Hand-over note: desktop soldering robot for a rental firm

The customer rents machines by the week to small electronics assemblers. It wants a twin-table desktop soldering robot: the operator loads one table while the other job is soldered. Expect 300 units a year. They travel by van, and every few weeks they meet operators who have never used one.

**Work**
- The tip covers 500 mm across, 300 mm front to back and 100 mm in height, and turns 360 degrees about the vertical.
- Speeds are 300 mm/s level, 250 mm/s vertical and 180 degrees/s turning.
- Each table carries 8 kg; the vertical slide carries 3 kg, iron included.
- Fixture plates measure up to 180 x 130 mm and take M4 screws on a 40 mm grid.
- The tip returns to a taught joint within 0.1 mm.
- The iron's lean can be changed between 20 and 30 degrees without teaching the joints again.
- Solder wire of 0.6 to 1.0 mm comes from 500 g reels at up to 50 mm/s. The machine must notice when wire stops coming.
- The tip is cleaned on the machine, and the waste is caught.

**Given equipment**
- The firm stocks a 48 V, 180 W iron with a 15 mm barrel, and its controller: 118 wide, 278 high, 145 deep, 2.9 kg.
- Sites have 230 V, and air at 0.4 to 0.8 MPa in 8 mm tube.

**Place and handling**
- Bench space is 1,000 wide, 800 deep and 950 high, leads included.
- Two people lift it: 70 kg at most.

**Safety and upkeep**
- One stop button halts all motion. The hot iron must not drop when power fails. Electrics follow EN 60204-1.
- The firm's technician changes any motor, sensor or iron within an hour, with hand tools.

**Cost**
- Factory cost is to stay under 3,500 euros. Processes and suppliers are open.

**Design reasoning**

## What the moves demand

For the slides I take 0.1 s to reach full speed and allow for rail friction. Moving masses are estimates.

- Table: (8 + 1.6) kg x 3 m/s² + 10 N = 39 N.
- Head across: 13.5 kg x 3 m/s² + 20 N = 61 N.
- Slide upward: 5.4 kg weighs 53 N; 5.4 x 2.5 m/s² + 10 N more makes 77 N.
- Turning: 3 kg at 60 mm, full speed in 0.2 s: 3 x 0.06² x 15.7 = 0.17 N·m.

## Two tables, one iron

| Choice | Taken | Alternative, and why it loses |
|---|---|---|
| Axes | Fixed bridge; tables run front to back | A travelling bridge moves about 25 kg: 75 N plus friction, beyond one motor of this size. A jointed arm 100 mm behind the field needs √(250² + 400²) = 472 mm of reach and sweeps over the table being loaded |
| Drive | Toothed belt, 60 mm a turn, 300 rpm | A 10 mm lead screw needs 1,800 rpm, where a stepper has lost most of its torque; it also costs more |
| Lean | Arc centred on the tip | A pivot 156 mm up the iron moves the tip 2 x 156 x sin 5° = 27 mm over 10 degrees |
| Frame | Aluminium extrusions | Steel at equal sections weighs almost three times as much, against a 70 kg limit |
| Cleaning | Air jet into a drawer | A powered brush adds a motor and wears the tip's plating |

The tables are 200 x 150 mm, 310 mm between centres, with twenty M4 threads on the 40 mm grid. At its front end a table's rear edge stands 110 mm ahead of the tip. Hands can still reach the iron and the moving table, so a guard, still to be worked out, must part both from the loading place. The tip works from 2 to 102 mm above the table.

## One belt drive, used four times

The cost aim decides this: both tables, the bridge and the slide share one motor flange, pulley, belt section, clamp, idler and home sensor. The 20-tooth pulley has a 9.55 mm pitch radius. The motor gives 0.8 N·m at 300 rpm, so 84 N, and 1.2 N·m holding, so just over 125 N. Table and head fit. The lift would have only 7 N to spare, and a lift that loses step can drop the hot iron. Its motor is therefore 20 mm longer and gives 1.5 x 77 N x 9.55 mm = 1.1 N·m at 300 rpm, so 115 N; the head's cover is deep enough to clear its brake by 3 mm. Open-loop steppers also save encoders.

Each strand is set to 42 N. The belt runs 16.5 mm from the motor's face: 84 N x 16.5 mm = 1.4 N·m at rest, where the motor bears 1.5. On the lift the hanging slide adds up to 32 N, so 1.9 N·m: missed even at rest. To keep the belt that close to the motor, the idler hangs under its tension block's arm.

Each table runs on one 15 mm profile rail with two blocks. A load of 80 N at the table's edge, 109 mm from the rail, tips it with 8.7 N·m. The saddle dips under the edges of a fixed cover strip, which keeps solder off rail and belt.

## A stiff bridge and a head that stays up

The beam is 104 mm high, with a closed cell behind for the motor. That cell's top and bottom walls alone give I = 2 x 72 x 5 x 49.5² = 1.8 x 10⁶ mm⁴; a 132 N head at mid-span bends it 132 x 680³ / (48 x 69,000 x 1.8 x 10⁶) = 0.007 mm. The motor hatch weakens the left end locally. Both rail seats and shoulders are milled in one set-up, so that the rails run parallel and the four blocks don't bind.

A belt doesn't hold a slide without power. The vertical motor therefore has a power-off brake: 1.5 N·m / 9.55 mm = 157 N against 53 N.

## Iron and wire at one point

The turning shaft stands over the tip. A 0.45 N·m stepper, with 0.35 N·m at speed, drives it through a coupling. Two angular contact bearings, back to back with ground sleeves between them, take out the play.

The arc gives 15 to 35 degrees. Its play can still shift the tip by 6 mm, so a gauge point is drilled in the top of the cleaner's left wall, in line with the turning shaft. A pin there would stand in the tip's way. It shows the error plainly: a tip that is off the axis wanders as it turns above the point. The iron floats 5 mm on a miniature rail under a spring, so a high joint lifts the tip instead of bending it. The wire needle is carried with the iron and floats with it.

Two 19.6 mm rollers, geared together, push the wire. At 300 degrees/s they feed π x 19.6 x 300/360 = 51 mm/s. A small wheel rides on the wire; no pulses during a feed mean an empty reel, a break or a jam.

## Making 300 a year

| Pieces | Material | Process, and what it asks of the shape |
|---|---|---|
| Side members, front panel, beds, strips, columns, beam and cover, carriage, saddles, motor bridge, cleaner box | 6063-T6 | Extruded: ledges and grooves run full length; precise seats carry 0.5 mm to mill |
| Tables, back plate, slide, R housing, iron brackets, the feeder's roller plate and outlet block | 6061-T6 | Milled from plate: open pockets, rounded inner corners |
| Cross members, the feeder's spring block | 6061-T6 | Sawn flat bar, drilled |
| Deck, head and feeder covers, caps | 5052-H32 | Laser-cut; the covers bent |
| Floor, rear panel, tray, flags, chain bracket | DC01 | Laser-cut; tray, flags and bracket bent |
| Shafts and sleeves | stainless 303 | Turned; the two R sleeves ground |
| Feed rollers; gears | C45; brass C360 | Turned; hobbed |
| Waste drawer | stainless 430 | Laser-cut, bent; magnets hold it |

Eleven dies make the profiles; both side members share one, as do both columns. Moulds or castings would not pay at this volume.

Bought: rails, motors, belts, bearings, drag chain, drivers, 24 V 350 W supply, pendant, switches and air parts.

## Leads, air and the stop

Seven leads for the head climb the left column, the iron's lead joins them near its top, and all eight cross in the drag chain. The iron's lead and wire tube hang in loops, enough for half a turn either way, so there is no slip ring. Air passes a regulator and valve to a 2 mm jet between the tables.

The stop button cuts the six drivers' supply through a relay and shuts the brake. A loaded table then coasts about 9.6 kg x (0.3 m/s)² / (2 x 10 N) = 43 mm, to be measured. With only its own switch the iron would heat on after a stop, so a second relay cuts the temperature controller's mains too, at the cost of reheating. The board reads the drivers' supply back, so a welded contact shows there; in the heater's relay it would go unseen, so that needs a read-back too. An earth bar serves the base panels; toothed washers bond beds, columns and beam.

## Building and repairing it

1. Dowel and screw the base together.
2. Build each bed on the bench with rail, belt and motor, and lower it in.
3. Slide the wired tray in from the rear; add rear panel, deck with the cleaner on it, saddles and tables.
4. Join beam and columns, then close the cover.
5. Build up the head; add feeder, chain, iron, controller and pendant.

For the technician, belt motors, home sensors and iron have plugs, and the electrics draw out on their tray. The controller is screwed to the left column for the van; the pendant only hangs on its hook and must be packed apart. At 35° lean the iron's mounting sweeps 94 mm round the tip at the pendant's height. At the left end of its travel it passes the hung pendant by about 8 mm; with the hook 20 mm further right it would strike it.

## Check against the brief

| Target | Verdict |
|---|---|
| 500 x 300 x 100 mm, 360° | Strokes met; missed low down between the tables, where the cleaner stands. Question to the buyer: may it stay, as no fixture reaches there? Low joints at a fixture's inner edge also lose part of the turn: the cleaner is 36 mm off, the foot plate sweeps over 60. May they, or must the cleaner be lowered? |
| Speeds, 8 kg, 3 kg | Met by calculation for the motors: tables and head 39 and 61 N against 84 N; lift 77 against 115 N; turning 0.17 against 0.35 N·m. The slide is to be weighed. Motor bearings missed: up to 2.3 N·m against 1.5. Belt tension to be tested |
| Fixtures 180 x 130, M4 on 40 | Met: 200 x 150 tables |
| Repeat within 0.1 mm | To be tested |
| Lean 20 to 30° | Range met: 15 to 35°. Keeping the taught joints missed: play of 0.05 mm in the slot, 0.1 in the bushes and 0.25 in their screw holes, 20 mm apart, can move the tip 0.4 x 156 / 10 = 6 mm, so it must be set on the turning axis again, above the gauge point. Whether that brings it back within 0.1 mm is to be tested. The arc needs fitted guide pins, wider apart |
| Wire at 50 mm/s, stoppage noticed | Met by calculation: 51 mm/s without slip; 0.6 to 1.0 mm wire passes the narrowest bore, 1.3 mm. Pushing the thinnest, and detection, to be tested |
| Cleaning, waste caught | To be tested |
| 1,000 x 800 x 950 mm | Met: about 880 x 690 x 827, with the drag chain at its far right; 110 mm of depth is left for the mains plug |
| 70 kg | Estimated 58 kg; to be weighed |
| Stop, power failure, EN 60204-1 | Brake met by calculation, factor 3; guard, locks and the heater relay's read-back missed; the rest to be tested |
| Repair in an hour | To be tested |
| 3,500 euros | Not costed; shared drives, steppers, belts and extrusions serve it. Parts and labour must be priced before release |
| Given iron, controller, 230 V, air | Sizes met: 15 mm clamp, room for the 118 x 278 x 145 mm case, 230 V inlet, 8 mm air inlet, regulator to 0.8 MPa. Question to the buyer: has the case four M4 threads to hold it? |
| Van travel, new operators | Locks missed; shaking and first use by newcomers to be tested |

Trade-offs, and what must change:

- Near the cleaner, programs must turn the iron and needle away from it.
- Without encoders, lost steps go unseen until the next homing, which the control must therefore repeat between jobs. The lift's reserve against them rests on an estimated mass until the slide is weighed.
- At rest the motor bearings of tables and head are close to their limit, and the lift's is past it. Under load the shorter length of belt takes most of the force, so a fully loaded lift near the top puts about 2 N·m on the bearing, a hard start towards the bridge's motor, close to it, 2.3, and one away from it can slacken the belt there. Belt tension must be measured. Each belt motor needs a longer shaft with a second bearing beyond its pulley, so that the belt can be set tighter.

- Only the vertical axis has a brake, so tables and head must be strapped for the van. A loose head can trap a hand, so all three need built-in locks.

The model that follows lacks the guard, the second bearings, the locks, the arc's fitted pins and the heater relay's read-back; each of them holds up its release.

design.py (build123d, millimetres) builds the pieces and their assembly, and ends with product, the parts list, where each made piece names the folder of its shop programs. Its other words: bodies: what moves as one, the first standing still; joins: how the copies of a body hold; joints: a tree, each at 0 in the pose drawn; stops: copies that meet at the end of a range; loops: pins that close a linkage; couples: gears, screws, belts and cables; springs: their two ends; cables: drawn only; order: each copy with the way it comes from, and how far; show: about six seconds of the product at work; carries: the load of its use; yearly: how many are made in a year; spec: the ratings, loads, sizes and flows of such a product; drives: what moves each axis; tools: tool points with their payload. Part 1 of 5:

FILE: design.py
"""Twin-table desktop soldering robot: X bridge, two Y tables, Z slide, R shaft and wire feeder."""
import math
from collections import defaultdict

from build123d import *


# ---- Base
HALF_BASE, BASE_DEPTH = 340, 525
FOOT_H, SHEET, THICK_SHEET, DECK_Z, DECK_T = 20, 2, 3, 135, 3
FLOOR_Z, SIDE_W = FOOT_H + SHEET, 28
HALF_DECK = HALF_BASE - SIDE_W
TRAY_Z, LEDGE_Z, LEDGE_T, RIB_T = 30, 93, 10, 11
NOSE_Y, FACE_Y, SLOPE, CHEEK_T, PANEL_T = -52, -36, 30, 5, 4
NOSE_Z = DECK_Z + NOSE_Y * math.tan(math.radians(SLOPE))
PANEL_OUTLINE = [(0, DECK_Z), (NOSE_Y, NOSE_Z), (NOSE_Y, 85), (FACE_Y, 72), (FACE_Y, FOOT_H),
                 (FACE_Y + PANEL_T, FOOT_H), (FACE_Y + PANEL_T, FLOOR_Z), (0, FLOOR_Z)]
CHEEK_SCREWS = [(-22, 26), (-48, 95)]
FOOT_X, FRONT_FOOT_Y, REAR_FOOT_Y = 292, 22, 490
FLOOR_SCREW_Y, FLOOR_FRONT_SCREWS = (60, 230, 420), [(-280, -16), (0, -16), (280, -16)]
CROSS_Y, CROSS_SCREW_X, CROSS_W, CROSS_H = (90, 350), 290, 25, 20
CROSS_DOWEL_Y, BED_DOWEL_X = 7.5, -30
DECK_SCREW_X, DECK_SCREW_Y = 304, (20, 180, 345, 505)
TRAY_Y, TRAY_SCREW_X, TRAY_SCREW_Y = (40, 385), 273, 370
ANGLE_Z, ANGLE_W, ANGLE_T, ANGLE_H, ANGLE_HOLE = 119, 25, 3, 14, 19
RIB_Z, REAR_SCREW_X = (62, 110), 335

# ---- Controls
SLOPE_BUTTON_X, STOP_X, BUTTON_Y = (-136, 117, 168, 270), 219, -24
FACE_BUTTON_X, HEATER_ROCKER_X, MAINS_ROCKER_X, SOCKET_X, CONTROL_Z = (103, 155), 206, 269, -272, 47
BUTTON_D, STOP_D, ROCKER_CUT, SOCKET_CUT, SOCKET_PITCH = 19, 16, (28, 22), (19, 11), 25
ROCKER_WALL, ROCKER_POCKET, RELIEF_D = 2, (42, 30), 3.4
REAR_Z, INLET_X, FAN_X, REGULATOR_X, SERIAL_X, GLAND_X = 78, 245, 100, 20, -50, -245
INLET_CUT, INLET_PITCH, FAN_PITCH, REGULATOR_PITCH = (28, 32), 38, 50, 52

# ---- Electrics. The tray draws out to the rear, so nothing tall stands in line with the Y motors
TRAY_TOP = TRAY_Z + SHEET
DRIVER_AT = {"Z": (-33, 180), "X": (-33, 260), "R": (-33, 340), "Y1": (87, 180), "Y2": (87, 260), "feed": (87, 340)}
SUPPLY_AT, RELAY_AT, STRIP_AT, BOARD_AT, VALVE_AT = (-218, 245), (-60, 120), (-62, 62), (68, 92), (REGULATOR_X, 42)
HEATER_RELAY_AT = (240, 110)  # its ears lie along y
EARTH_Z, EARTH_BAR_Y, EARTH_BAR_PITCH, EARTH_BAR_H, STUD_D, STUD_L = 62, 436, 88, 12, 4, 10
TRAY_EARTH, FLOOR_EARTH, DECK_EARTH = (240, 360), (172, 20), (255, 432)
FRONT_EARTH, SIDE_EARTH, REAR_EARTH = (245, ANGLE_Z), (505, EARTH_Z), (277, EARTH_Z)
DRIVER_PITCH, RELAY_PITCH, STRIP_PITCH, VALVE_PITCH, SUPPLY_PITCH = 109, 58, 88, 88, (50, 150)
BOARD_SIZE, BOARD_PITCH, BOARD_T, STANDOFF_H = (160, 90), (150, 80), 1.6, 10
BOARD_Z = TRAY_Z + STANDOFF_H
SOCKETS = {"Z": (-60, 37), "X": (-46, 37), "R": (-32, 37), "Y1": (14, 37), "Y2": (28, 37), "feed": (42, 37), "valve": (57, 37), "brake": (-16, 37),
           "fan": (71, 24), "24 V": (71, 10), "relay": (71, -8), "stop": (71, -22), "buttons": (42, -37),
           "Y2 home": (15, -37), "Y1 home": (-15, -37), "X home": (-29, -37), "Z home": (-43, -37), "R home": (-57, -37),
           "wire": (-70, -22), "pendant": (-69, 6), "serial": (-69, 21)}

# ---- Belt axes. Each has z = 0 on its rail seat and y along its travel
RAIL_W, RAIL_PITCH, RAIL_WEB = 15, 60, 9.7  # HGR15 profile rail
BLOCK_W, BLOCK_L, BLOCK_TOP, BLOCK_PITCH = 34, 61.4, 28, 26  # HGH15CA block
BELT_FLOOR, BED_UNDER, SHOULDER_H, SEAT_STOCK = -5, -11, 2, 0.5  # the seats of rails, blocks, tables and head are extruded with stock, and milled
BELT_PITCH, PULLEY_TEETH, PULLEY_D, FLANGE_D = 3, 20, 18.34, 22  # HTD 3M
BELT_W, BELT_T, BELT_Z, BELT_GRIP = 15, 1.2, 5.5, 0.1
TRAVEL_PER_TURN = BELT_PITCH * PULLEY_TEETH
CENTRES = {axis: (length - TRAVEL_PER_TURN) / 2 for axis, length in (("X", 1263), ("Y", 843), ("Z", 564))}  # endless belts
BIG_MOTOR, BIG_MOTOR_L, BIG_PITCH, BIG_PILOT, MOTOR_FLANGE = 57, 56, 47.14, 38.1, 5  # NEMA 23
SMALL_MOTOR, SMALL_MOTOR_L, SMALL_PITCH, SMALL_PILOT, MOTOR_SHAFT_L = 42, 40, 31, 22, 24  # NEMA 17
BIG_SEAT, SMALL_SEAT, BRAKE_D, BRAKE_L, LIFT_MOTOR_L = 38.3, 22.2, 56, 40, 76
ANCHOR_X, ANCHOR_T, ANCHOR_L, CLAMP_T, TOOTH_DEPTH = -PULLEY_D / 2, 10, 24, 3, 1.3
REBATE_W, REBATE_H = 5, 4
ANCHOR_SCREWS = [(ANCHOR_X + ANCHOR_T / 2, -7), (ANCHOR_X + ANCHOR_T / 2, 7)]
CLAMP_X, CLAMP_LAND, CLAMP_SCREWS = ANCHOR_X - BELT_T + BELT_GRIP, 15, [(0, 17.5), (0, 23.5)]
TENSION_SCREWS, TENSION_T, TENSION_W, TENSION_POST, WASHER_T = [(-5.5, -28), (5.5, -28)], 6, 20, (-19.5, -14), 0.8
IDLER_L, PIN_D, WHEEL_BORE, BEARING_GRIP = 17, 4, 9.5, 0.006  # two 685 bearings, 5 x 11 x 5
IDLER_TOP, BELT_EDGE = BELT_Z + IDLER_L / 2, BELT_Z - BELT_W / 2
TENSION_ARM = IDLER_TOP + 1
FLAG_SCREWS, FLAG_T, SENSOR_PITCH, SENSOR_HOLE = [(-8, -4), (-8, 4)], 1, 19, 12
SCREW_SEAT = 3.3  # metal under a sunk M4 head in a carriage
BUMPER_D, BUMPER_L, BUMPER_STUD, BUMPER_Z = 10, 10, 6, 20.5  # it lies along the travel, just above the rail
STOP_BLOCK_W, STOP_BLOCK_H, STOP_FOOT_T, STOP_POST_T, STOP_FACE = 12, 26, 6, 7, -BUMPER_L / 2

# ---- Y tables
TABLE_X, TABLE_Y, Y_RANGE = 155, 195, (-105, 195)
BED_Z, BED_Y, HALF_BED, BED_SCREW_X = 124, (9, 477), 52, 64
Y_RAIL_X, Y_BELT_X, Y_SENSOR_X, Y_BLOCK = -9, 27, -34, 31
Y_SEAT = (Y_RAIL_X - 10, Y_RAIL_X + 8)
Y_MIDDLE, Y_RAIL_L, Y_IDLER, Y_SENSOR = 240, 426, 48, 394
Y_MOTOR = Y_IDLER + CENTRES["Y"]
STRIP_W, STRIP_TOP, CAP_T = 123, 39, 3
CAP_LOW, CAP_HIGH = [(-46, 17), (46, 17)], [(-57.5, 34), (57.5, 34)]
SADDLE_L, SADDLE_TOP, POST_X = 110, 46, 67.5
SADDLE_FOOT_X, SADDLE_FOOT_R, SADDLE_SEAT_X = 53.5, 1, 62.7
TABLE_W, TABLE_L, TABLE_T, TABLE_GRID = 200, 150, 8, 40
TABLE_DOWELS, TABLE_SCREW_PITCH = [(-POST_X, 0), (POST_X, 0)], 80

# ---- Bridge
COLUMN_W, COLUMN_D, COLUMN_Y, COLUMN_Z, COLUMN_WALL = 35, 110, 376, (45, 605), 5
COLUMN_GROOVES = (10, 100)
COLUMN_SCREWS = [(y, z) for y in (20, 90) for z in RIB_Z]
COLUMN_DOWELS, COLUMN_CAP_SCREWS = [(35, RIB_Z[1]), (75, RIB_Z[0])], [(17.5, 4), (17.5, 106)]
BEAM_Y, BEAM_Z, HALF_BEAM, BEAM_BACK = 414, 555, 52, -72
BEAM_WALL, HALF_TROUGH = 5, 18
BEAM_SCREWS = [(x, z) for x in (-41, 41) for z in (-5.5, -51)]
BEAM_DOWELS = [(x, -5.5) for x in (-23.5, 23.5)]
BEAM_COVER_H, BEAM_COVER_T, BEAM_COVER_PITCH = 84, 3, (737, 32)
R_X, X_TRAVEL = -23, 500  # the tip stands left of the head's middle; its stroke is centred on the tables
X_RANGE = (-X_TRAVEL / 2 - R_X, X_TRAVEL / 2 - R_X)
X_RAIL_X, X_RAIL_L, X_BLOCK, X_IDLER = 29, 653, 44.5, 302
X_BUMPERS = [(x, BUMPER_Z) for x in (-X_RAIL_X, X_RAIL_X)]
X_MOTOR = X_IDLER - CENTRES["X"]
X_SENSOR, X_FLAG, HATCH_W, HATCH_PITCH = (0, 275), (0, 21), 64, (76, 52)
CARRIAGE_TOP, HEAD_SCREW_PITCH, HEAD_DOWELS = 44, (100, 88), [(-50, 24), (50, 24)]
CARRIAGE_W, CARRIAGE_L, LIP_L, TONGUE_W = 114, 126, 121, 96
LOOM_Y, LOOM_Z, LOOM_D = 425, 86, 30
LOOM_CUT = (-29, -6, LOOM_Y - COLUMN_Y - 17, LOOM_Y - COLUMN_Y + 17, 4)
X_LEAD_AT, IRON_LEAD_Z, BUSH_D = (442, 519), 565, 16

# ---- Drag chain
CHAIN_PITCH, CHAIN_H, CHAIN_W, CHAIN_START = 20, 19, 40, -306
LYING_LINKS, LOWER_LINKS, BEND_LINKS, UPPER_LINKS = 18, 7, 7, 7
CHAIN_SEAT, CHAIN_SCREW, CHAIN_LIMIT = 9.8, (17, 8), 30
CHAIN_Z, CHAIN_BEND = BEAM_Z + HALF_BEAM + CHAIN_SEAT, 180 / BEND_LINKS
CHAIN_RISE = CHAIN_PITCH / math.sin(math.radians(CHAIN_BEND / 2))
CHAIN_END = CHAIN_START + CHAIN_PITCH * (LYING_LINKS + LOWER_LINKS - UPPER_LINKS)
CHAIN_BRACKET_SCREWS = [(-5, -15), (-5, -26)]

# ---- Head. Its frame is the Z axis's: y runs up from the back plate's foot, z toward the front
HEAD_Y, HEAD_Z, HEAD_W, HEAD_H, HEAD_FRONT, HEAD_R, BACK_T, LID_T = 358, 496, 124, 328, 143, 10, 12, 3
COVER_SCREW_Y, COVER_SCREW_Z, LID_SCREWS = (22, 90, 306), -8, [(-32, -8), (2, -8), (32, -8)]
Z_RANGE, R_AHEAD, TIP_Z = (-80, 20), 83, 260
Z_BELT_X, Z_SENSOR, Z_MIDDLE, Z_RAIL_L, Z_IDLER = 13, (44, 145), 139, 226, 42
Z_MOTOR = Z_IDLER + CENTRES["Z"]
SLIDE_Y, SLIDE_L, SLIDE_TOP, BRIDGE_TOP, BRIDGE_PITCH = 161, 120, 36, 2 * BELT_Z - BED_UNDER, (70, 28)
Z_FLAG, BRIDGE_T, BRIDGE_BUMPER = (Z_SENSOR[0], -40), 6, (-BRIDGE_PITCH[0] / 2, 18)
HEAD_LOOM, HEAD_LOOM_D, R_LEAD_AT = (39, 253), 20, (20, 312)
SHAFT_D, SHAFT_Z, HOUSING_Z, HOUSING_L, SPACER_L, R_MOTOR_Z, R_PLATE_T = 16, 162, 337, 36, 7, 428, 10  # above the tip
R_FOOT_T, R_SCREW_X, HOUSING_SCREW_Z, HOUSING_DOWEL_Z = 10, 27, (6, 30), 18
R_BACK, VANE_Z, VANE_FLAT, R_THREAD = R_AHEAD - SLIDE_TOP, HOUSING_Z + HOUSING_L + SPACER_L, 5, (42, 52)
R_SEAT, R_BEARING_W, R_BORE, R_LIP, SPACER_BORE, R_KEEPERS = 28 - BEARING_GRIP, 8, 24, 2, 12.1, [(-13, -13), (13, 13)]
SLEEVE_L = HOUSING_L - 2 * R_BEARING_W

# ---- Iron set. Origin at the tip; the iron's own z runs up its barrel
LEAN, IRON_D, IRON_L, FLOAT = 17, 15, 181, 5
ARC_Y, ARC_T, ARC_IN, ARC_OUT, ARC_SLOT, ARC_SPAN = 21, 6, 140, 171, 156, 26
LEAN_RANGE, ARC_BUSH_D = (-2, 18), 8  # 15 to 35 degrees
ARC_SCREWS = [(x, math.sqrt(ARC_SLOT ** 2 - x ** 2)) for x in (-10, 10)]
COLLAR_W, COLLAR_D, COLLAR_Z, COLLAR_H, SLIT, BRACKET_FRONT, BRACKET_WEB, ARC_NUT_T = 40, 36, 179, 14.5, 3, -4, 8.5, 4
COLLAR_SCREW = (-12.5, COLLAR_Z + COLLAR_H / 2)
PLATE_Y, PLATE_T, PLATE_SCREWS = ARC_Y + ARC_T, 6, [(x, z) for x in (-12, 12) for z in (146, 165)]
MINI_RAIL_Z, MINI_RAIL_L, MINI_PITCH, MINI_BLOCK_Z, MINI_H, MINI_HOLES = 105.5, 65, 20, 111, 10, (15, 16)  # MGN9H guide
MINI_RAIL_SCREWS = [(0, MINI_RAIL_Z + k * MINI_PITCH) for k in (-1, 0, 1)]
HOLDER_Y, IRON_CLAMP_Z, IRON_CLAMP_H, IRON_CLAMP_X = 11, 94, 10, 12.5
FOOT_PLATE_Z, FOOT_PLATE_SCREWS = (61, 67), [(-10, 14), (10, 14)]
FLOAT_AT, LUG_Z, LUG_SCREWS = (-32, 14), (86, 96), [(-36, 91), (-26, 91)]
ROD_AT, ROD_D, ROD_Z, SWIVEL_Z, SWIVEL_REACH, LINK_T = (32, 21), 5, (44, 116), 52, 9, 3
TUBE_WALL, NEEDLE_D, NEEDLE_WALL, HUB_BORE, HUB_FUNNEL, HUB_SPIGOT = 1, 1.8, 0.2, 1.3, 2.3, 4
FEED_TUBE_D = ROD_D - 2 * TUBE_WALL
NOZZLE_LEAN, NOZZLE_OFF, NOZZLE_GRIP, NEEDLE_Z, HUB_Z, NOZZLE_Z = 39, 2, 56, (7, 38), 32, (44, 99)

# ---- Feeder. Origin where the motor's axis leaves the roller plate
FEEDER_AT, FEEDER_W, FEEDER_FRONT, FEEDER_BACK, FEEDER_Z, WALL = (-126, 335, 690), 63, -43, 35, (-38, 46), 8
FEEDER_PLATE_T, FEEDER_MOUNT = 6, [(78, -55), (78, 25), (78, 100)]
FEEDER_COVER_Z, FEEDER_WALL_Z, SPRING_BLOCK_SCREWS = (-11, 26), (-28, 34), [(15, -50), (48, -50)]
GEAR_MODULE, GEAR_TEETH, GEAR_W, GEAR_X, GEAR_BORE = 0.8, 25, 4, 5.5, 14
ROLLER_GAP, ROLLER_D, WIRE_AT = GEAR_MODULE * GEAR_TEETH, 19.6, (-13.5, -10.2)  # the middle of 0.8 wire on the feed roller
PIVOT, PIVOT_D, ARM_T, ARM_SWING, LEVER_X, LEVER_W, COLLAR_X = (-30, -30), 6, 4, 2.3, 43, 10, 12
PINCH_SPRING_Y, PINCH_SPRING_Z = (-38, -8), -54
LEVER_FLAT, LEVER_FLAT_L = 2.5, 8
GUIDE_Z, OUTLET_SCREWS, THUMB_Z, DETECTOR_SCREWS = (25, 41), [(-9, -25), (-9, -32)], -27, [(4, -50), (12, -50)]
SPOOL_AT, SPOOL_D, SPOOL_L, SPOOL_SEAT, COIL_D, SPOOL_CAP_L = (12, 96), 70, 60, 10, 50, 8
GEAR_BACKLASH, ROLLER_SCREW, PINCH_X, OUTLET_Z, SPINDLE_THREAD = 0.08, 2.7, GEAR_X + GEAR_W + 0.5, (-60, -12), (90, 104)
SPINDLE_STEM, STOP_HOLE, FUNNEL_L, FUNNEL_MOUTH = 6, 5.3, 4, 3.6
FOLLOWER_D, FOLLOWER_Z, FOLLOWER_SLOT = 10, -50, (12, 2)
FOLLOWER_AT = (WIRE_AT[1] + 0.3 + FOLLOWER_D / 2, FOLLOWER_Z)
FEED_LEAD_AT, CLIP_AT, CLIP_LEAD, CLIP_T, IRON_LEAD_D = (42, 25), (2, -38), (-8, 4), 2, 5
SOCKET_CLIP_AT, SOCKET_CLIP_LEAD, IRON_SOCKET_D, IRON_SOCKET_Z, IRON_PLUG_END = (7, 46), (-13, 8.5), 13, (-21, 11), -51

# ---- Cleaner. Origin in the middle of its lower front edge
CLEANER_Y, CLEANER_W, CLEANER_D, CLEANER_H, CLEANER_WALL = 250, 58, 95, 97, 3
CLEANER_SCREWS = [(x, y) for x in (-25, 25) for y in (4, 91)]
BULKHEAD_AT, AIR_HOLE_Y, VENT_Z = (12, 20), 22, 71
CLEANER_INSIDE, AIR_HOLE_D, SHELF_Z, SHELF_SCREWS = 42, 8, 30, [(-12, 18), (12, 18)]
DRAWER_H, MAGNET_D, MAGNET_L = 22, 5, 3
KNOB_Z = SHELF_Z + DRAWER_H / 2
MAGNETS = [(x, KNOB_Z) for x in (-25, 25)]
JET_BRACKET_Z, JET_BRACKET_SCREWS, JET_PIVOT, JET_ROD = (51, 59), [(-9.5, 55), (7.5, 55)], (-1, -9), (13, -9)
JET_Z, JET_TURN, JET_OFF, JET_BACK, JET_BLOCK, JET_BORE = 105, 45, 9, 24, 10, 3.2
ORIFICE_D, ORIFICE_Z, ORIFICE_LEAN, JET_ROLL, JET_BORE_L = 2, 36, 55, 20, 37.5
CLEANING, DRAWER_T = {"X": 26, "Z": -45}, 1  # where the tip stands in the air stream
GAUGE_AT, GAUGE_D, GAUGE_IN = (-25, HEAD_Y - R_AHEAD - CLEANER_Y), 2, 0.5  # in line with the tip

# ---- Temperature controller and pendant
CONTROLLER_W, CONTROLLER_H, CONTROLLER_BREAK, CONTROLLER_AT = 118, 278, 152, (-436, 378, 317)
CONTROLLER_D = 145
CONTROLLER_SCREWS = [(y, z) for y in (25, 85) for z in (330, 432)]
PENDANT_AT, PENDANT_L, PENDANT_T, PENDANT_LEAN, PENDANT_ROLL = (-394, 362, 240), 208, 30, 18, 3.5  # clear of the iron at its full lean
HOOK_X, HOOK_W, HOOK_Z, HOOK_SCREWS, PEG_Z = -380, 56, 88, [(-360, 58), (-360, 72)], 13
REST_X, REST_W, REST_Z, PEG_L = -401, 70, (10, 140), 13.5
CONTROLLER_THREADS = [(y + COLUMN_Y - CONTROLLER_AT[1], z - CONTROLLER_AT[2]) for y, z in CONTROLLER_SCREWS]
CONTROLLER_SCREEN, PENDANT_SCREEN, PENDANT_KEYS, KEY_PITCH = (-38, 38, 58, 108), (-34, 34, -69, -16), (-32.5, 32.5, -185, -75), 15.3

# ---- Coil springs
FLOAT_SPRING = {"wire": 0.6, "outer": 8, "active_coils": 7, "free_length": 24}
PINCH_SPRING = {"wire": 0.9, "outer": 7.8, "active_coils": 11, "free_length": 42}
SPOOL_SPRING = {"wire": 0.6, "outer": 8, "active_coils": 7, "free_length": 24}
FLOAT_SPRING_L, PINCH_SPRING_L, SPOOL_SPRING_L = LUG_Z[0] - FOOT_PLATE_Z[1], PINCH_SPRING_Y[1] - PINCH_SPRING_Y[0], 13

# ---- Bought parts
EAR_T, TERMINAL_H, RELAY_L, RELAY_H, SUPPLY_L, VALVE_H, VALVE_PORTS = 3, 18, 48, 28, 215, 28, (-18, -2)
BUTTON_L, ROCKER_L, INLET_L, PLUG_L, BOOT_L, COLLET_L, ELBOW_PORT = 32, 28, 40, 32, 26, 5, (13, -9)
DSUB_FLANGE, DSUB_SHELL, DSUB_BACK, HOOD_EAR = 1, 6, 10, 9  # D-sub 9, IEC 60807
COUPLING_SCREWS = [(5, 3.5), (20, 2)]  # height, and radius of the flat that each bears on

PITCH = {3: 0.5, 4: 0.7, 5: 0.8, 6: 1.0, 8: 1.25}
CLEAR = {3: 3.4, 4: 4.5, 5: 5.5, 6: 6.6, 8: 9}
DOWEL_D, DOWEL_SEAT, DOWEL_SLIP, DOWEL_L, DOWEL_IN = 5, 4.98, 5.02, 12, 7
DOWEL_SLOT = (6, 5.04)
WAY = {"+x": (1, 0, 0), "-x": (-1, 0, 0), "+y": (0, 1, 0), "-y": (0, -1, 0), "+z": (0, 0, 1), "-z": (0, 0, -1)}
CUT, BOTH = Mode.SUBTRACT, (-1, 1)

# ---- Frames
BEAM = Location(Plane((0, BEAM_Y, BEAM_Z), x_dir=(0, 0, -1), z_dir=(0, -1, 0)))
CARRIAGE = BEAM * Pos(0, R_X, 0)
HEAD = Pos(0, HEAD_Y, HEAD_Z) * Rot(90, 0, 0)
SLIDE = HEAD * Pos(0, SLIDE_Y, 0)
TIP = Pos(R_X, HEAD_Y - R_AHEAD, TIP_Z)
IRON = TIP * Rot(0, -LEAN, 0)
NOZZLE = TIP * Pos(NOZZLE_OFF, 0, 0) * Rot(0, NOZZLE_LEAN, 0)
ROD_SWIVEL, NOZZLE_SWIVEL = IRON * Pos(*ROD_AT, SWIVEL_Z) * Rot(0, 0, 180), NOZZLE * Pos(0, 0, NOZZLE_GRIP)
LINK_SPAN = ROD_SWIVEL.position - NOZZLE_SWIVEL.position
LINK_L = math.hypot(LINK_SPAN.X, LINK_SPAN.Z)
FEEDER, CLEANER, CONTROLLER = Pos(*FEEDER_AT), Pos(0, CLEANER_Y, DECK_Z), Pos(*CONTROLLER_AT)
JET = CLEANER * Pos(*JET_ROD, JET_Z) * Rot(0, 0, JET_TURN)
PENDANT = Pos(*PENDANT_AT) * Rot(-PENDANT_LEAN, 0, 0) * Rot(0, PENDANT_ROLL, 0)
HOOK = Pos(HOOK_X, COLUMN_Y, HOOK_Z)
CHAIN_BRACKET = Pos(CHAIN_END - CHAIN_SCREW[0], HEAD_Y + BACK_T, CHAIN_Z + CHAIN_RISE - CHAIN_SEAT)
ORIFICE = Pos(0, 0, ORIFICE_Z) * Rot(-ORIFICE_LEAN, 0, 0) * Pos(0, 0, ROD_D)
BEZEL = Pos(0, 0, CONTROLLER_BREAK) * Rot(84, 0, 0)


# ================================================================ Features
def on(way, level, points, frame=Location()):
    """Places on a face that looks along way; the points give the two other coordinates in x, y, z order."""
    k = "xyz".index(way[1])
    across = (0, 1, 0) if k == 0 else (1, 0, 0)
    return [frame * Location(Plane((*p[:k], level, *p[k:]), x_dir=across, z_dir=WAY[way])) for p in points]


def grid(dx, dy, x=0, y=0):
    """The corners of a dx by dy pattern about x, y; a pair if one size is 0."""
    return sorted({(x + i * dx / 2, y + j * dy / 2) for i in BOTH for j in BOTH})


def shifted(points, x, y):
    return [(u + x, v + y) for u, v in points]


def box(x0, x1, y0, y1, z0, z1, mode=Mode.ADD):
    with Locations(((x0 + x1) / 2, (y0 + y1) / 2, (z0 + z1) / 2)):
        Box(abs(x1 - x0), abs(y1 - y0), abs(z1 - z0), mode=mode)


def boss(places, d, height):
    with Locations(*places):
        Cylinder(d / 2, height, align=(Align.CENTER, Align.CENTER, Align.MIN))


def disc(d, z0, z1, mode=Mode.ADD):
    with Locations((0, 0, (z0 + z1) / 2)):
        Cylinder(d / 2, z1 - z0, mode=mode)


def hole(places, d, depth):
    with Locations(*places):
        Cylinder(d / 2, depth, align=(Align.CENTER, Align.CENTER, Align.MAX), mode=CUT)


def pointed_hole(places, d, depth):
    """Ends in the point of a 118 degree drill."""
    hole(places, d, depth)
    with Locations(*places), Locations((0, 0, -depth)):
        Cone(0, d / 2, 0.3 * d, align=(Align.CENTER, Align.CENTER, Align.MAX), mode=CUT)


def tapped(places, d, depth):
    """A blind thread with its tap drill's run-out."""
    hole(places, d, depth)
    hole(places, round(d - PITCH[d], 1), depth + 3 * PITCH[d])


def dowel_seats(places):
    """Blind and reamed, with the drill's run-out."""
    hole(places, DOWEL_SEAT, DOWEL_IN + 0.5)
    hole(places, DOWEL_D - 0.2, DOWEL_IN + 2.5)


def dowel_holes(places, through, d=DOWEL_D):
    """For a pair of dowels: a reamed hole, and a slot that points at it and takes up the error in their distance."""
    first, second = places
    hole([first], d, through)
    with BuildSketch(Plane(second.position, x_dir=first.position - second.position, z_dir=Plane(second).z_dir)) as slot:
        SlotOverall(*DOWEL_SLOT)
    extrude(slot.sketch, -through, mode=CUT)


def counterbored(places, size, through, seat):
    hole(places, CLEAR[size], through)
    hole(places, {3: 6.2, 4: 7.8, 5: 9.5}[size], through - seat)


def countersunk(places, size, through):
    hole(places, CLEAR[size], through)
    with Locations(*places):
        Cone(size / 2, 1.12 * size, 0.62 * size, align=(Align.CENTER, Align.CENTER, Align.MAX), mode=CUT)


def turned(*profile):
    """Revolves corners given as diameter and z."""
    with BuildSketch(Plane.XZ) as half:
        outline(*[(d / 2, z) for d, z in profile])
    revolve(half.sketch, Axis.Z)


def outline(*points, mode=Mode.ADD):
    """A closed outline in the open sketch; a third number rounds that corner."""
    flat = [p[:2] for p in points]
    if sum(a[0] * b[1] - b[0] * a[1] for a, b in zip(flat, flat[1:] + flat[:1])) < 0:
        flat.reverse()
    face = Face(Wire.make_polygon(flat))
    for x, y, radius in (p for p in points if len(p) == 3):
        face = face.fillet_2d(radius, [face.vertices().sort_by_distance((x, y, 0))[0]])
    add(face, mode=mode)


def symmetric(*right):
    return [*right, *[(-p[0], *p[1:]) for p in reversed(right)]]


def pane(x0, x1, y0, y1, radius=0, mode=Mode.ADD):
    with Locations(((x0 + x1) / 2, (y0 + y1) / 2)):
        if radius:
            RectangleRounded(x1 - x0, y1 - y0, radius, mode=mode)
        else:
            Rectangle(x1 - x0, y1 - y0, mode=mode)


def pierce(points, d):
    with Locations(*points):
        Circle(d / 2, mode=CUT)


def on_slope(xs):
    return [Pos(x, BUTTON_Y, DECK_Z + BUTTON_Y * math.tan(math.radians(SLOPE))) * Rot(SLOPE, 0, 0) for x in xs]


def rail_holes(length, x=0, y=0):
    count = int((length - 20) // RAIL_PITCH) + 1
    return [(x, y + (k - (count - 1) / 2) * RAIL_PITCH) for k in range(count)]


def stop_holes(length, x, y):
    return grid(0, length + 11, x, y)


def block_holes(blocks):
    return [p for at in blocks for p in grid(BLOCK_PITCH, BLOCK_PITCH, *at)]


def carriage_holes(blocks, belt_x, flag, top):
    """What every carriage has: sunk screws for its blocks and belt anchor, and threads for its flag."""
    counterbored(on("+z", top, block_holes(blocks) + shifted(ANCHOR_SCREWS, belt_x, 0)), 4, top - BLOCK_TOP, SCREW_SEAT)
    hole(on("+z", top, shifted(FLAG_SCREWS, *flag)), 3, top - BLOCK_TOP)


Y_BLOCKS, X_BLOCKS, Z_BLOCKS = grid(0, 2 * Y_BLOCK, Y_RAIL_X), grid(2 * X_RAIL_X, 2 * X_BLOCK), grid(0, 2 * Y_BLOCK, R_X, Z_MIDDLE - SLIDE_Y - sum(Z_RANGE) / 2)
FLOOR_SCREWS = [(s * FOOT_X, y) for s in BOTH for y in FLOOR_SCREW_Y] + FLOOR_FRONT_SCREWS
FEET = [(s * FOOT_X, y) for s in BOTH for y in (FRONT_FOOT_Y, REAR_FOOT_Y)]
DECK_SCREWS = [(s * DECK_SCREW_X, y) for s in BOTH for y in DECK_SCREW_Y]
TRAY_SCREWS = grid(2 * TRAY_SCREW_X, 0, 0, TRAY_SCREW_Y)
REAR_SCREWS = [(s * REAR_SCREW_X, z) for s in BOTH for z in RIB_Z]
BOARD_SCREWS = grid(*BOARD_PITCH) + grid(0, BOARD_PITCH[1])
EAR_SCREWS = [p for pitch, at in [*((DRIVER_PITCH, at) for at in DRIVER_AT.values()), (RELAY_PITCH, RELAY_AT),
                                  (STRIP_PITCH, STRIP_AT)] for p in grid(pitch, 0, *at)] + grid(0, RELAY_PITCH, *HEATER_RELAY_AT)
BED_SCREWS = [(s * BED_SCREW_X, y) for s in BOTH for y in CROSS_Y]
BED_DOWELS = [(BED_DOWEL_X, y) for y in CROSS_Y]
COLUMN_BEAM_SCREWS, COLUMN_BEAM_DOWELS, COLUMN_BUMPERS = ([(BEAM_Y - COLUMN_Y - z, BEAM_Z + x) for x, z in points]
                                                          for points in (BEAM_SCREWS, BEAM_DOWELS, X_BUMPERS))
FEEDER_WALL_X = (WALL / 2, FEEDER_W - WALL / 2)
FEEDER_COVER_SCREWS = [(x, z) for x in FEEDER_WALL_X for z in FEEDER_COVER_Z]
FEEDER_REAR_SCREWS = [(x, z) for x in FEEDER_WALL_X for z in FEEDER_WALL_Z] + SPRING_BLOCK_SCREWS + [SPOOL_AT]
HOUSING_SCREWS = [(s * R_SCREW_X, z) for s in BOTH for z in HOUSING_SCREW_Z]
HOUSING_DOWELS = grid(2 * R_SCREW_X, 0, 0, HOUSING_DOWEL_Z)
R_PLATE_SCREWS = grid(2 * R_SCREW_X, 0, 0, -R_PLATE_T / 2)
PULLEY_SCREWS = on("+x", PULLEY_D / 2, [(0, 0)]) + on("+y", PULLEY_D / 2, [(0, 0)])


# ================================================================ Base
def side_member():
    """Extrusion with a T-slot on top, ledges for deck and cross members, and a groove for the tray; x = 0 is its outer face."""
    under_deck = DECK_Z - DECK_T
    with BuildPart() as member:
        with BuildSketch(Plane.XZ):
            outline((0, FLOOR_Z), (0, DECK_Z, 2), (-SIDE_W, DECK_Z), (-SIDE_W, under_deck), (-42, under_deck), (-42, under_deck - 5),
                    (-SIDE_W, under_deck - 5), (-SIDE_W, LEDGE_Z), (-58, LEDGE_Z), (-58, LEDGE_Z - LEDGE_T), (-SIDE_W, LEDGE_Z - LEDGE_T),
                    (-SIDE_W, TRAY_Z), (-53, TRAY_Z), (-53, TRAY_TOP + 3), (-61, TRAY_TOP + 3), (-61, TRAY_TOP + 0.6), (-56, TRAY_TOP + 0.6),
                    (-56, TRAY_Z), (-75, TRAY_Z), (-75, FLOOR_Z))
            pane(-23, -17, DECK_Z - 4, DECK_Z, mode=CUT)
            pane(-25, -15, DECK_Z - 7, DECK_Z - 3, mode=CUT)
            pane(-23, -4, FLOOR_Z + 5, DECK_Z - 11, 2, mode=CUT)
            for z in RIB_Z:
                pane(-RIB_T, -4, z - 7, z + 7)
        extrude(amount=-BASE_DEPTH)
        hole(on("+z", under_deck, [(DECK_SCREW_X - HALF_BASE, y) for y in DECK_SCREW_Y]), 3, 5)
        hole(on("+z", LEDGE_Z, [(CROSS_SCREW_X - HALF_BASE, y) for y in CROSS_Y]), 5, LEDGE_T)
        hole(on("+z", LEDGE_Z, [(CROSS_SCREW_X - HALF_BASE, y + CROSS_DOWEL_Y) for y in CROSS_Y]), DOWEL_SEAT, LEDGE_T)
        flange = [(FOOT_X, y) for y in FLOOR_SCREW_Y] + [(TRAY_SCREW_X, TRAY_SCREW_Y)]
        hole(on("-z", FLOOR_Z, shifted(flange, -HALF_BASE, 0)), 4, TRAY_Z - FLOOR_Z)
        hole(on("-z", FLOOR_Z, [(FOOT_X - HALF_BASE, y) for y in (FRONT_FOOT_Y, REAR_FOOT_Y)]), 8, TRAY_Z - FLOOR_Z)
        hole(on("+x", 0, shifted(COLUMN_SCREWS, COLUMN_Y, 0)), 6, RIB_T)
        hole(on("+x", 0, shifted(COLUMN_DOWELS, COLUMN_Y, 0)), DOWEL_SEAT, RIB_T)
        hole(on("-x", -SIDE_W, [(ANGLE_HOLE, ANGLE_Z), SIDE_EARTH]), 4, 5)
        tapped(on("+y", BASE_DEPTH, [(REAR_SCREW_X - HALF_BASE, z) for z in RIB_Z]), 4, 9)
    return member.part


def make_right_side_member():
    plain = side_member()
    with BuildPart() as member:
        add(plain)
        hole(on("-x", -SIDE_W, grid(EARTH_BAR_PITCH, 0, EARTH_BAR_Y, EARTH_Z)), 3, 5)  # for the earth bar
    return member.part


def make_left_side_member():
    plain = side_member()
    with BuildPart() as member:
        mirror(plain, Plane.YZ)
        hole(on("-x", 0, [(LOOM_Y, LOOM_Z)]), LOOM_D, 60)  # the loom's way into the column
    return member.part


def make_cross_member():
    with BuildPart() as member:
        box(0.5 - HALF_DECK, HALF_DECK - 0.5, -CROSS_W / 2, CROSS_W / 2, 0, CROSS_H)
        hole(on("+z", CROSS_H, grid(2 * CROSS_SCREW_X, 0)), CLEAR[5], CROSS_H)
        tapped(on("+z", CROSS_H, [p for s in BOTH for p in grid(2 * BED_SCREW_X, 0, s * TABLE_X)]), 5, 12)
        hole(on("+z", CROSS_H, grid(2 * CROSS_SCREW_X, 0, 0, CROSS_DOWEL_Y)), DOWEL_SLIP, CROSS_H)
        dowel_seats(on("+z", CROSS_H, grid(2 * TABLE_X, 0, BED_DOWEL_X)))
    return member.part


def make_front_panel():
    half, inner = HALF_BASE - CHEEK_T, FACE_Y + PANEL_T
    rise, drop = math.tan(math.radians(SLOPE)), PANEL_T / math.cos(math.radians(SLOPE))
    rockers = [(HEATER_ROCKER_X, CONTROL_Z), (MAINS_ROCKER_X, CONTROL_Z)]
    with BuildPart() as panel:
        with BuildSketch(Plane.YZ) as section:
            outline(*PANEL_OUTLINE, (0, TRAY_Z), (inner, TRAY_Z), (inner, 74), (-44, 84), (-44, DECK_Z - drop - 44 * rise),
                    (-5, DECK_Z - drop - 5 * rise), (-5, ANGLE_Z - ANGLE_H / 2), (0, ANGLE_Z - ANGLE_H / 2))
            fillet(section.vertices().group_by(Axis.X)[0], 4)
        extrude(amount=half, both=True)
        hole(on_slope(SLOPE_BUTTON_X) + on("-y", FACE_Y, [(x, CONTROL_Z) for x in FACE_BUTTON_X]), BUTTON_D + 0.5, PANEL_T)
        hole(on_slope([STOP_X]), STOP_D + 0.5, PANEL_T)
        with BuildSketch(Plane.XZ.offset(-FACE_Y)):
            with Locations(*rockers):
                Rectangle(*ROCKER_CUT)  # KCD4 rocker; its bezel covers the corner reliefs
                with GridLocations(ROCKER_CUT[0] - 2.2, ROCKER_CUT[1] - 2.2, 2, 2):
                    Circle(RELIEF_D / 2)
            with Locations((SOCKET_X, CONTROL_Z)):
                RectangleRounded(*SOCKET_CUT, 2.2)  # D-sub 9
        extrude(amount=-PANEL_T, mode=CUT)
        with BuildSketch(Plane.XZ.offset(-inner)), Locations(*rockers):
            RectangleRounded(*ROCKER_POCKET, 5.2)  # thins the wall for the rockers' clips
        extrude(amount=PANEL_T - ROCKER_WALL, mode=CUT)
        hole(on("-y", FACE_Y, grid(SOCKET_PITCH, 0, SOCKET_X, CONTROL_Z)), 3, PANEL_T)
        hole(on("-z", FLOOR_Z, FLOOR_FRONT_SCREWS), 4, TRAY_Z - FLOOR_Z)
        hole(on("+y", 0, grid(2 * (HALF_DECK - ANGLE_HOLE), 0, 0, ANGLE_Z) + [FRONT_EARTH]), 4, 5)
        tapped(on("+x", half, CHEEK_SCREWS) + on("-x", -half, CHEEK_SCREWS), 3, 8)
    return panel.part


def make_cheek():
    with BuildPart() as cheek:
        with BuildSketch(Plane.YZ) as shape:
            outline(*PANEL_OUTLINE)
            fillet(shape.vertices().group_by(Axis.X)[0], 4)
            pierce(CHEEK_SCREWS, CLEAR[3])
        extrude(amount=CHEEK_T / 2, both=True)
    return cheek.part


def make_corner_angle():
    with BuildPart() as angle:
        with BuildSketch():
            pane(0, ANGLE_W, 0, ANGLE_T)
            pane(0, ANGLE_T, 0, ANGLE_W)
        extrude(amount=ANGLE_H / 2, both=True)
        hole(on("+x", ANGLE_T, [(ANGLE_HOLE, 0)]) + on("+y", ANGLE_T, [(ANGLE_HOLE, 0)]), CLEAR[4], ANGLE_T)
    return angle.part


def make_floor():
    with BuildPart() as floor:
        with BuildSketch():
            pane(-HALF_BASE, HALF_BASE, FACE_Y + PANEL_T + 0.5, BASE_DEPTH, 2)
            pierce(FLOOR_SCREWS, CLEAR[4])
            pierce(FEET, CLEAR[8])
            pierce([FLOOR_EARTH], STUD_D)
            with Locations((0, 20)), GridLocations(16, 0, 20, 1):
                SlotOverall(26, 4, rotation=90, mode=CUT)
        extrude(amount=SHEET)
    return floor.part


def make_tray():
    front, rear = TRAY_Y
    with BuildPart() as tray:
        with BuildSketch(Plane.YZ):
            outline((front, 15), (front, 0, 2 * SHEET), (rear, 0, 2 * SHEET), (rear, 15), (rear - SHEET, 15),
                    (rear - SHEET, SHEET, SHEET), (front + SHEET, SHEET, SHEET), (front + SHEET, 15))
        extrude(amount=TRAY_SCREW_X + 2, both=True)
        box(-TRAY_SCREW_X - 10, TRAY_SCREW_X + 10, front + 7, rear - 7, 0, SHEET)  # runs in the side members' grooves
        hole(on("+z", SHEET, TRAY_SCREWS + grid(*SUPPLY_PITCH, *SUPPLY_AT)), CLEAR[4], SHEET)
        hole(on("+z", SHEET, [TRAY_EARTH]), STUD_D, SHEET)
        hole(on("+z", SHEET, shifted(BOARD_SCREWS, *BOARD_AT) + EAR_SCREWS), 4.2, SHEET)  # M3 standoffs and clinch nuts
    return tray.part


def make_rear_panel():
    with BuildPart() as panel:
        with BuildSketch(Plane.XZ):
            pane(-HALF_BASE, HALF_BASE, FOOT_H, DECK_Z, 2)
            pierce(REAR_SCREWS + grid(FAN_PITCH, FAN_PITCH, FAN_X, REAR_Z), CLEAR[4])
            pierce(grid(INLET_PITCH, 0, INLET_X, REAR_Z) + grid(SOCKET_PITCH, 0, SERIAL_X, REAR_Z)
                   + grid(REGULATOR_PITCH, 0, REGULATOR_X, REAR_Z) + grid(VALVE_PITCH, 0, *VALVE_AT), 3)
            pierce([REAR_EARTH], STUD_D)
            pierce([(GLAND_X, REAR_Z), (REGULATOR_X, REAR_Z)], 12.5)
            for x, size in ((INLET_X, INLET_CUT), (SERIAL_X, SOCKET_CUT)):
                with Locations((x, REAR_Z)):
                    RectangleRounded(*size, 0.5, mode=CUT)
            with Locations((FAN_X, REAR_Z), (-180, REAR_Z)), GridLocations(7, 0, 7, 1):
                SlotOverall(40, 4, rotation=90, mode=CUT)
        extrude(amount=-THICK_SHEET)
    return panel.part


def make_deck():
    with BuildPart() as deck:
        with BuildSketch():
            pane(0.3 - HALF_DECK, HALF_DECK - 0.3, 0.3, BASE_DEPTH - 0.3, 1)
            for x in (-TABLE_X, TABLE_X):
                pane(x - HALF_BED - 0.5, x + HALF_BED + 0.5, BED_Y[0] - 0.5, BED_Y[1] + 0.5, mode=CUT)
            pierce(shifted(CLEANER_SCREWS, 0, CLEANER_Y), CLEAR[3])
            pierce([(BULKHEAD_AT[0], CLEANER_Y + AIR_HOLE_Y)], AIR_HOLE_D)
            pierce([DECK_EARTH], STUD_D)
        extrude(amount=-DECK_T)
        countersunk(on("+z", 0, DECK_SCREWS), 3, DECK_T)
    return deck.part


def make_control_board():
    with BuildPart() as board:
        with BuildSketch():
            Rectangle(*BOARD_SIZE)
            pierce(BOARD_SCREWS, 3.2)
        extrude(amount=BOARD_T)
    return board.part


# ================================================================ Pieces that the four belt axes share
def make_belt_anchor():
    """The clamp plate is screwed flat on the land, and then squeezes the belt's back by BELT_GRIP."""
    back = ANCHOR_X + ANCHOR_T
    with BuildPart() as anchor:
        box(ANCHOR_X, back, -ANCHOR_L / 2, ANCHOR_L / 2, BELT_EDGE, BLOCK_TOP)
        box(CLAMP_X, ANCHOR_X, -ANCHOR_L / 2, ANCHOR_L / 2, CLAMP_LAND, BLOCK_TOP)
        box(back - REBATE_W, back, -ANCHOR_L / 2, ANCHOR_L / 2, BELT_EDGE, BELT_EDGE + REBATE_H, CUT)  # passes over the X sensor's ear and screw
        with BuildSketch(Plane.YZ.offset(ANCHOR_X)):
            with Locations((0, BELT_Z)), GridLocations(BELT_PITCH, 0, ANCHOR_L // BELT_PITCH + 1, 1):
                SlotOverall(BELT_W + 3, 2.2, rotation=90)  # a gap for every HTD 3M tooth
        extrude(amount=TOOTH_DEPTH, mode=CUT)
        hole(on("-x", CLAMP_X, CLAMP_SCREWS), 3, ANCHOR_T + BELT_T)
        tapped(on("+z", BLOCK_TOP, ANCHOR_SCREWS), 4, 8)
    return anchor.part


def make_belt_clamp():
    with BuildPart() as clamp:
        with BuildSketch(Plane.YZ.offset(CLAMP_X)):
            pane(-ANCHOR_L / 2, ANCHOR_L / 2, BELT_EDGE, BLOCK_TOP - 0.2, 2)
            pierce(CLAMP_SCREWS, CLEAR[3])
        extrude(amount=-CLAMP_T)
    return clamp.part


def make_tension_block():
    """The idler hangs under its arm, so that the belt runs low and close to the motor's bearing."""
    half, (back, front), top = TENSION_W / 2, TENSION_POST, TENSION_ARM + TENSION_T
    with BuildPart() as block:
        with BuildSketch(Plane.XY.offset(BELT_FLOOR)):
            pane(-half, half, -35.5, 6, 2)
            with Locations(*TENSION_SCREWS):
                SlotOverall(8.5, CLEAR[4], rotation=90, mode=CUT)
        extrude(amount=top - BELT_FLOOR)
        box(-half, half, front, 6, BELT_FLOOR, TENSION_ARM, CUT)
        box(-half, half, -35.5, back, BELT_FLOOR + TENSION_T, top, CUT)
        disc(6.8, IDLER_TOP, TENSION_ARM)
        disc(PIN_D, IDLER_TOP, top, CUT)
    return block.part


def axle(length, head):
    """Its shank is pressed 0.03 tight, up to the shoulder at z = 0. The inner rings stand still, so they slide on (g6), with 0.1 of end play."""
    journal, shank, end = 4.99, PIN_D + 0.03, IDLER_L + 0.1
    with BuildPart() as pin:
        turned((0, end + head), (4, end + head), (6.8, end + 1), (6.8, end), (journal, end), (journal, 0.4), (4.7, 0), (shank, 0),
               (shank, 0.6 - length), (PIN_D - 0.5, -length), (0, -length))
    return pin.part


def make_idler_pin():
    return axle(TENSION_T + 0.5, 1.3)


def make_stop_block():
    """Stands on one screw at a rail's end, which lies toward +y; its post carries a bumper."""
    half, heel = STOP_BLOCK_W / 2, STOP_FACE - STOP_POST_T
    with BuildPart() as block:
        box(-half, half, heel, STOP_FACE + BUMPER_L, 0, STOP_FOOT_T)
        box(-half, half, heel, STOP_FACE, 0, STOP_BLOCK_H)
        disc(CLEAR[4], 0, STOP_FOOT_T, CUT)
        hole(on("+y", STOP_FACE, [(0, BUMPER_Z)]), 4, STOP_POST_T)
    return block.part


def make_home_flag():
    with BuildPart() as flag:
        with BuildSketch(Plane.XZ):
            outline((-12, 0), (FLAG_T / 2, 0, 2 * FLAG_T), (FLAG_T / 2, -17), (-FLAG_T / 2, -17), (-FLAG_T / 2, -FLAG_T, FLAG_T), (-12, -FLAG_T))
        extrude(amount=8, both=True)
        hole(on("+z", 0, FLAG_SCREWS), CLEAR[3], FLAG_T)
    return flag.part


def drive_holes(belt_x, idler_screws, sensor, under):
    """Threads in a belt floor for the tension block and home sensor, and a hole that passes the sensor's plug."""
    hole(on("-z", under, shifted(idler_screws, belt_x, 0)), 4, BELT_FLOOR - under)
    hole(on("-z", under, grid(0, SENSOR_PITCH, *sensor)), 3, BELT_FLOOR - under)
    hole(on("-z", under, [sensor]), SENSOR_HOLE, BELT_FLOOR - under)


# ================================================================ Y tables
def make_y_bed():
    ledge = DECK_Z - DECK_T - BED_Z
    with BuildPart() as bed:
        with BuildSketch(Plane.XZ.offset(-BED_Y[0])):
            outline(*symmetric((70, BED_UNDER), (70, BELT_FLOOR), (57, BELT_FLOOR), (57, ledge), (HALF_BED, ledge), (HALF_BED, 22),
                               (41, 22), (41, 13), (47, 7), (47, BELT_FLOOR)))
            pane(*Y_SEAT, BELT_FLOOR, 0)
            pane(Y_SEAT[0], Y_RAIL_X - RAIL_W / 2, 0, SHOULDER_H)  # the rail's shoulder
        extrude(amount=BED_Y[0] - BED_Y[1])
        hole(on("-z", BED_UNDER, rail_holes(Y_RAIL_L, Y_RAIL_X, Y_MIDDLE) + stop_holes(Y_RAIL_L, Y_RAIL_X, Y_MIDDLE)), 4, -BED_UNDER)
        hole(on("-z", BED_UNDER, BED_SCREWS), CLEAR[5], BELT_FLOOR - BED_UNDER)
        dowel_holes(on("-z", BED_UNDER, BED_DOWELS), BELT_FLOOR - BED_UNDER, DOWEL_SLIP)
        hole(on("-z", BED_UNDER, [(Y_BELT_X, Y_MOTOR)]), BIG_SEAT, BELT_FLOOR - BED_UNDER)
        tapped(on("-z", BED_UNDER, grid(BIG_PITCH, BIG_PITCH, Y_BELT_X, Y_MOTOR)), 4, 8.5)
        drive_holes(Y_BELT_X, shifted(TENSION_SCREWS, 0, Y_IDLER), (Y_SENSOR_X, Y_SENSOR), BED_UNDER)
        tapped(on("-y", BED_Y[0], CAP_LOW) + on("+y", BED_Y[1], CAP_LOW), 4, 8.5)
    return bed.part


def make_y_cover_strip():
    with BuildPart() as strip:
        with BuildSketch(Plane.XZ.offset(-BED_Y[0])):
            outline(*symmetric((STRIP_W / 2, STRIP_TOP, 1.5), (STRIP_W / 2, 30.5), (54, 30.5), (54, STRIP_TOP - 2, 1)))
        extrude(amount=BED_Y[0] - BED_Y[1])
        tapped(on("-y", BED_Y[0], CAP_HIGH) + on("+y", BED_Y[1], CAP_HIGH), 3, 6)
    return strip.part


def make_y_end_cap():
    with BuildPart() as cap:
        with BuildSketch(Plane.XZ):
            pane(-STRIP_W / 2, STRIP_W / 2, DECK_Z - BED_Z + 0.2, STRIP_TOP, 1.5)
            pierce(CAP_LOW, CLEAR[4])
            pierce(CAP_HIGH, CLEAR[3])
        extrude(amount=CAP_T)
    return cap.part


def make_saddle():
    """Dips under the cover strip's edges and rises beside them to the table."""
    web = STRIP_TOP - 3.5
    with BuildPart() as saddle:
        with BuildSketch(Plane.XZ):
            outline(*symmetric((47, BLOCK_TOP), (47, 23.5), (SADDLE_FOOT_X, 23.5), (SADDLE_FOOT_X, 14), (72.5, 14, SADDLE_FOOT_R), (72.5, SADDLE_TOP),
                               (SADDLE_SEAT_X, SADDLE_TOP), (SADDLE_SEAT_X, 29), (52.5, 29), (52.5, web, 1)))
        extrude(amount=SADDLE_L / 2, both=True)
        carriage_holes(Y_BLOCKS, Y_BELT_X, (Y_SENSOR_X, 0), web)
        tapped(on("+z", SADDLE_TOP, grid(2 * POST_X, TABLE_SCREW_PITCH)), 4, 8)
        dowel_seats(on("+z", SADDLE_TOP, TABLE_DOWELS))
    return saddle.part


def make_table():
    with BuildPart() as table:
        with BuildSketch() as top:
            Rectangle(TABLE_W, TABLE_L)
            chamfer(top.vertices(), 3)
            with GridLocations(TABLE_GRID, TABLE_GRID, 5, 4):
                Circle(2, mode=CUT)  # M4 for fixtures
        extrude(amount=TABLE_T)
        dowel_holes(on("+z", TABLE_T, TABLE_DOWELS), TABLE_T)
        counterbored(on("+z", TABLE_T, grid(2 * POST_X, TABLE_SCREW_PITCH)), 4, TABLE_T, SCREW_SEAT)
    return table.part

# ================================================================ Bridge
def make_right_column():
    """x = 0 is the inner face, y = 0 the front."""
    with BuildPart() as column:
        with BuildSketch(Plane.XY.offset(COLUMN_Z[0])):
            pane(0, COLUMN_W, 0, COLUMN_D, 1.5)
            pane(COLUMN_WALL, COLUMN_W - 4, 8, COLUMN_D - 8, mode=CUT)
            with Locations(*[(0, y) for y in COLUMN_GROOVES]):
                Rectangle(1.2, 2, mode=CUT)
        extrude(amount=COLUMN_Z[1] - COLUMN_Z[0])
        hole(on("-x", 0, COLUMN_SCREWS + COLUMN_BEAM_SCREWS), CLEAR[6], COLUMN_WALL)
        hole(on("+x", COLUMN_W, COLUMN_SCREWS + COLUMN_BEAM_SCREWS), 12, 4)  # for the screws and their key
        for pair in (COLUMN_DOWELS, COLUMN_BEAM_DOWELS):
            dowel_holes(on("-x", 0, pair), COLUMN_WALL)
        hole(on("-x", 0, COLUMN_BUMPERS), 4, COLUMN_WALL)
        hole(on("-y", 0, grid(0, BEAM_COVER_PITCH[1], BEAM_COVER_PITCH[0] / 2 - HALF_BASE, BEAM_Z)), 4, 8)
        tapped(on("+z", COLUMN_Z[1], COLUMN_CAP_SCREWS), 3, 7)
    return column.part


def make_left_column():
    right = make_right_column()
    with BuildPart() as column:
        mirror(right, Plane.YZ)
        hole(on("+x", 0, [(LOOM_Y - COLUMN_Y, LOOM_Z)]), LOOM_D, COLUMN_WALL)
        hole(on("+x", 0, shifted([X_LEAD_AT], -COLUMN_Y, 0)), BUSH_D, COLUMN_WALL)
        hole(on("+y", COLUMN_D, [(-COLUMN_W / 2, IRON_LEAD_Z)]), BUSH_D, 8)
        hole(on("+x", 0, CONTROLLER_SCREWS), CLEAR[4], COLUMN_W)
        hole(on("-y", 0, shifted(HOOK_SCREWS, HALF_BASE, 0)), 4, 8)
    return column.part


def make_right_column_cap():
    with BuildPart() as cap:
        with BuildSketch():
            pane(0, COLUMN_W, 0, COLUMN_D, 1.5)
            pierce(COLUMN_CAP_SCREWS, CLEAR[3])
        extrude(amount=SHEET)
    return cap.part


def make_left_column_cap():
    right = make_right_column_cap()
    with BuildPart() as cap:
        mirror(right, Plane.YZ)
        with BuildSketch():
            pane(*LOOM_CUT)
        extrude(amount=SHEET, mode=CUT)
    return cap.part


def make_beam():
    """Open to the front for rails and belt; each rail lies against a shoulder. The closed rear cell holds the motor."""
    inner, shoulder = HALF_BEAM - BEAM_WALL, X_RAIL_X + RAIL_W / 2
    chain = [(CHAIN_START - CHAIN_SCREW[0], BEAM_Y - LOOM_Y + s * CHAIN_SCREW[1]) for s in BOTH]
    with BuildPart() as beam:
        with BuildSketch(Plane.XZ):
            outline(*symmetric((HALF_BEAM, BEAM_BACK, 1.5), (HALF_BEAM, 26), (inner, 26), (inner, SHOULDER_H), (shoulder, SHOULDER_H),
                               (shoulder, 0), (HALF_TROUGH, 0), (HALF_TROUGH, BELT_FLOOR)))
            outline(*symmetric((inner, BEAM_BACK + 4), (inner, -57), (35, -57), (35, -45), (inner, -45), (inner, BED_UNDER)), mode=CUT)
        extrude(amount=HALF_BASE, both=True)
        hole(on("+z", 0, [p for s in BOTH for p in rail_holes(X_RAIL_L, s * X_RAIL_X)]), 4, -BED_UNDER)
        hole(on("+z", 0, grid(BIG_PITCH, BIG_PITCH, 0, X_MOTOR)), 4, -BED_UNDER)
        hole(on("+z", 0, [(0, X_MOTOR)]), BIG_SEAT, -BED_UNDER)
        drive_holes(0, [(x, X_IDLER - y) for x, y in TENSION_SCREWS], X_SENSOR, BED_UNDER)
        with BuildSketch(Plane.XY.offset(BEAM_BACK)):
            pane(-HATCH_W / 2, HATCH_W / 2, -HALF_BASE - 10, X_MOTOR + 42, 6)  # the motor's way in
        extrude(amount=4, mode=CUT)
        hole(on("-z", BEAM_BACK, grid(*HATCH_PITCH, 0, X_MOTOR)), 3, 4)
        tapped(on("+y", HALF_BASE, BEAM_SCREWS) + on("-y", -HALF_BASE, BEAM_SCREWS), 6, 13)
        pointed_hole(on("+y", HALF_BASE, BEAM_DOWELS) + on("-y", -HALF_BASE, BEAM_DOWELS), DOWEL_SEAT, DOWEL_IN + 1)
        tapped(on("-x", -HALF_BEAM, chain), 3, 6)
    return beam.part


def make_motor_hatch():
    with BuildPart() as hatch:
        with BuildSketch():
            pane(-44, 44, -HALF_BASE - X_MOTOR + 0.5, 48, 2)
            pierce(grid(*HATCH_PITCH), CLEAR[3])
            with GridLocations(0, 8, 1, 6):
                SlotOverall(44, 4, mode=CUT)
        extrude(amount=-SHEET)
    return hatch.part


def make_beam_cover():
    with BuildPart() as cover:
        with BuildSketch(Plane.YZ):
            pane(-BEAM_COVER_T, 0, -BEAM_COVER_H / 2, BEAM_COVER_H / 2, 0.8)
            for z in (-34, 38):
                pane(-BEAM_COVER_T, 0.5 - BEAM_COVER_T, z - 0.6, z + 0.6, mode=CUT)
        extrude(amount=HALF_BASE + COLUMN_W - 2, both=True)
        hole(on("+y", 0, grid(*BEAM_COVER_PITCH)), CLEAR[4], BEAM_COVER_T)
    return cover.part
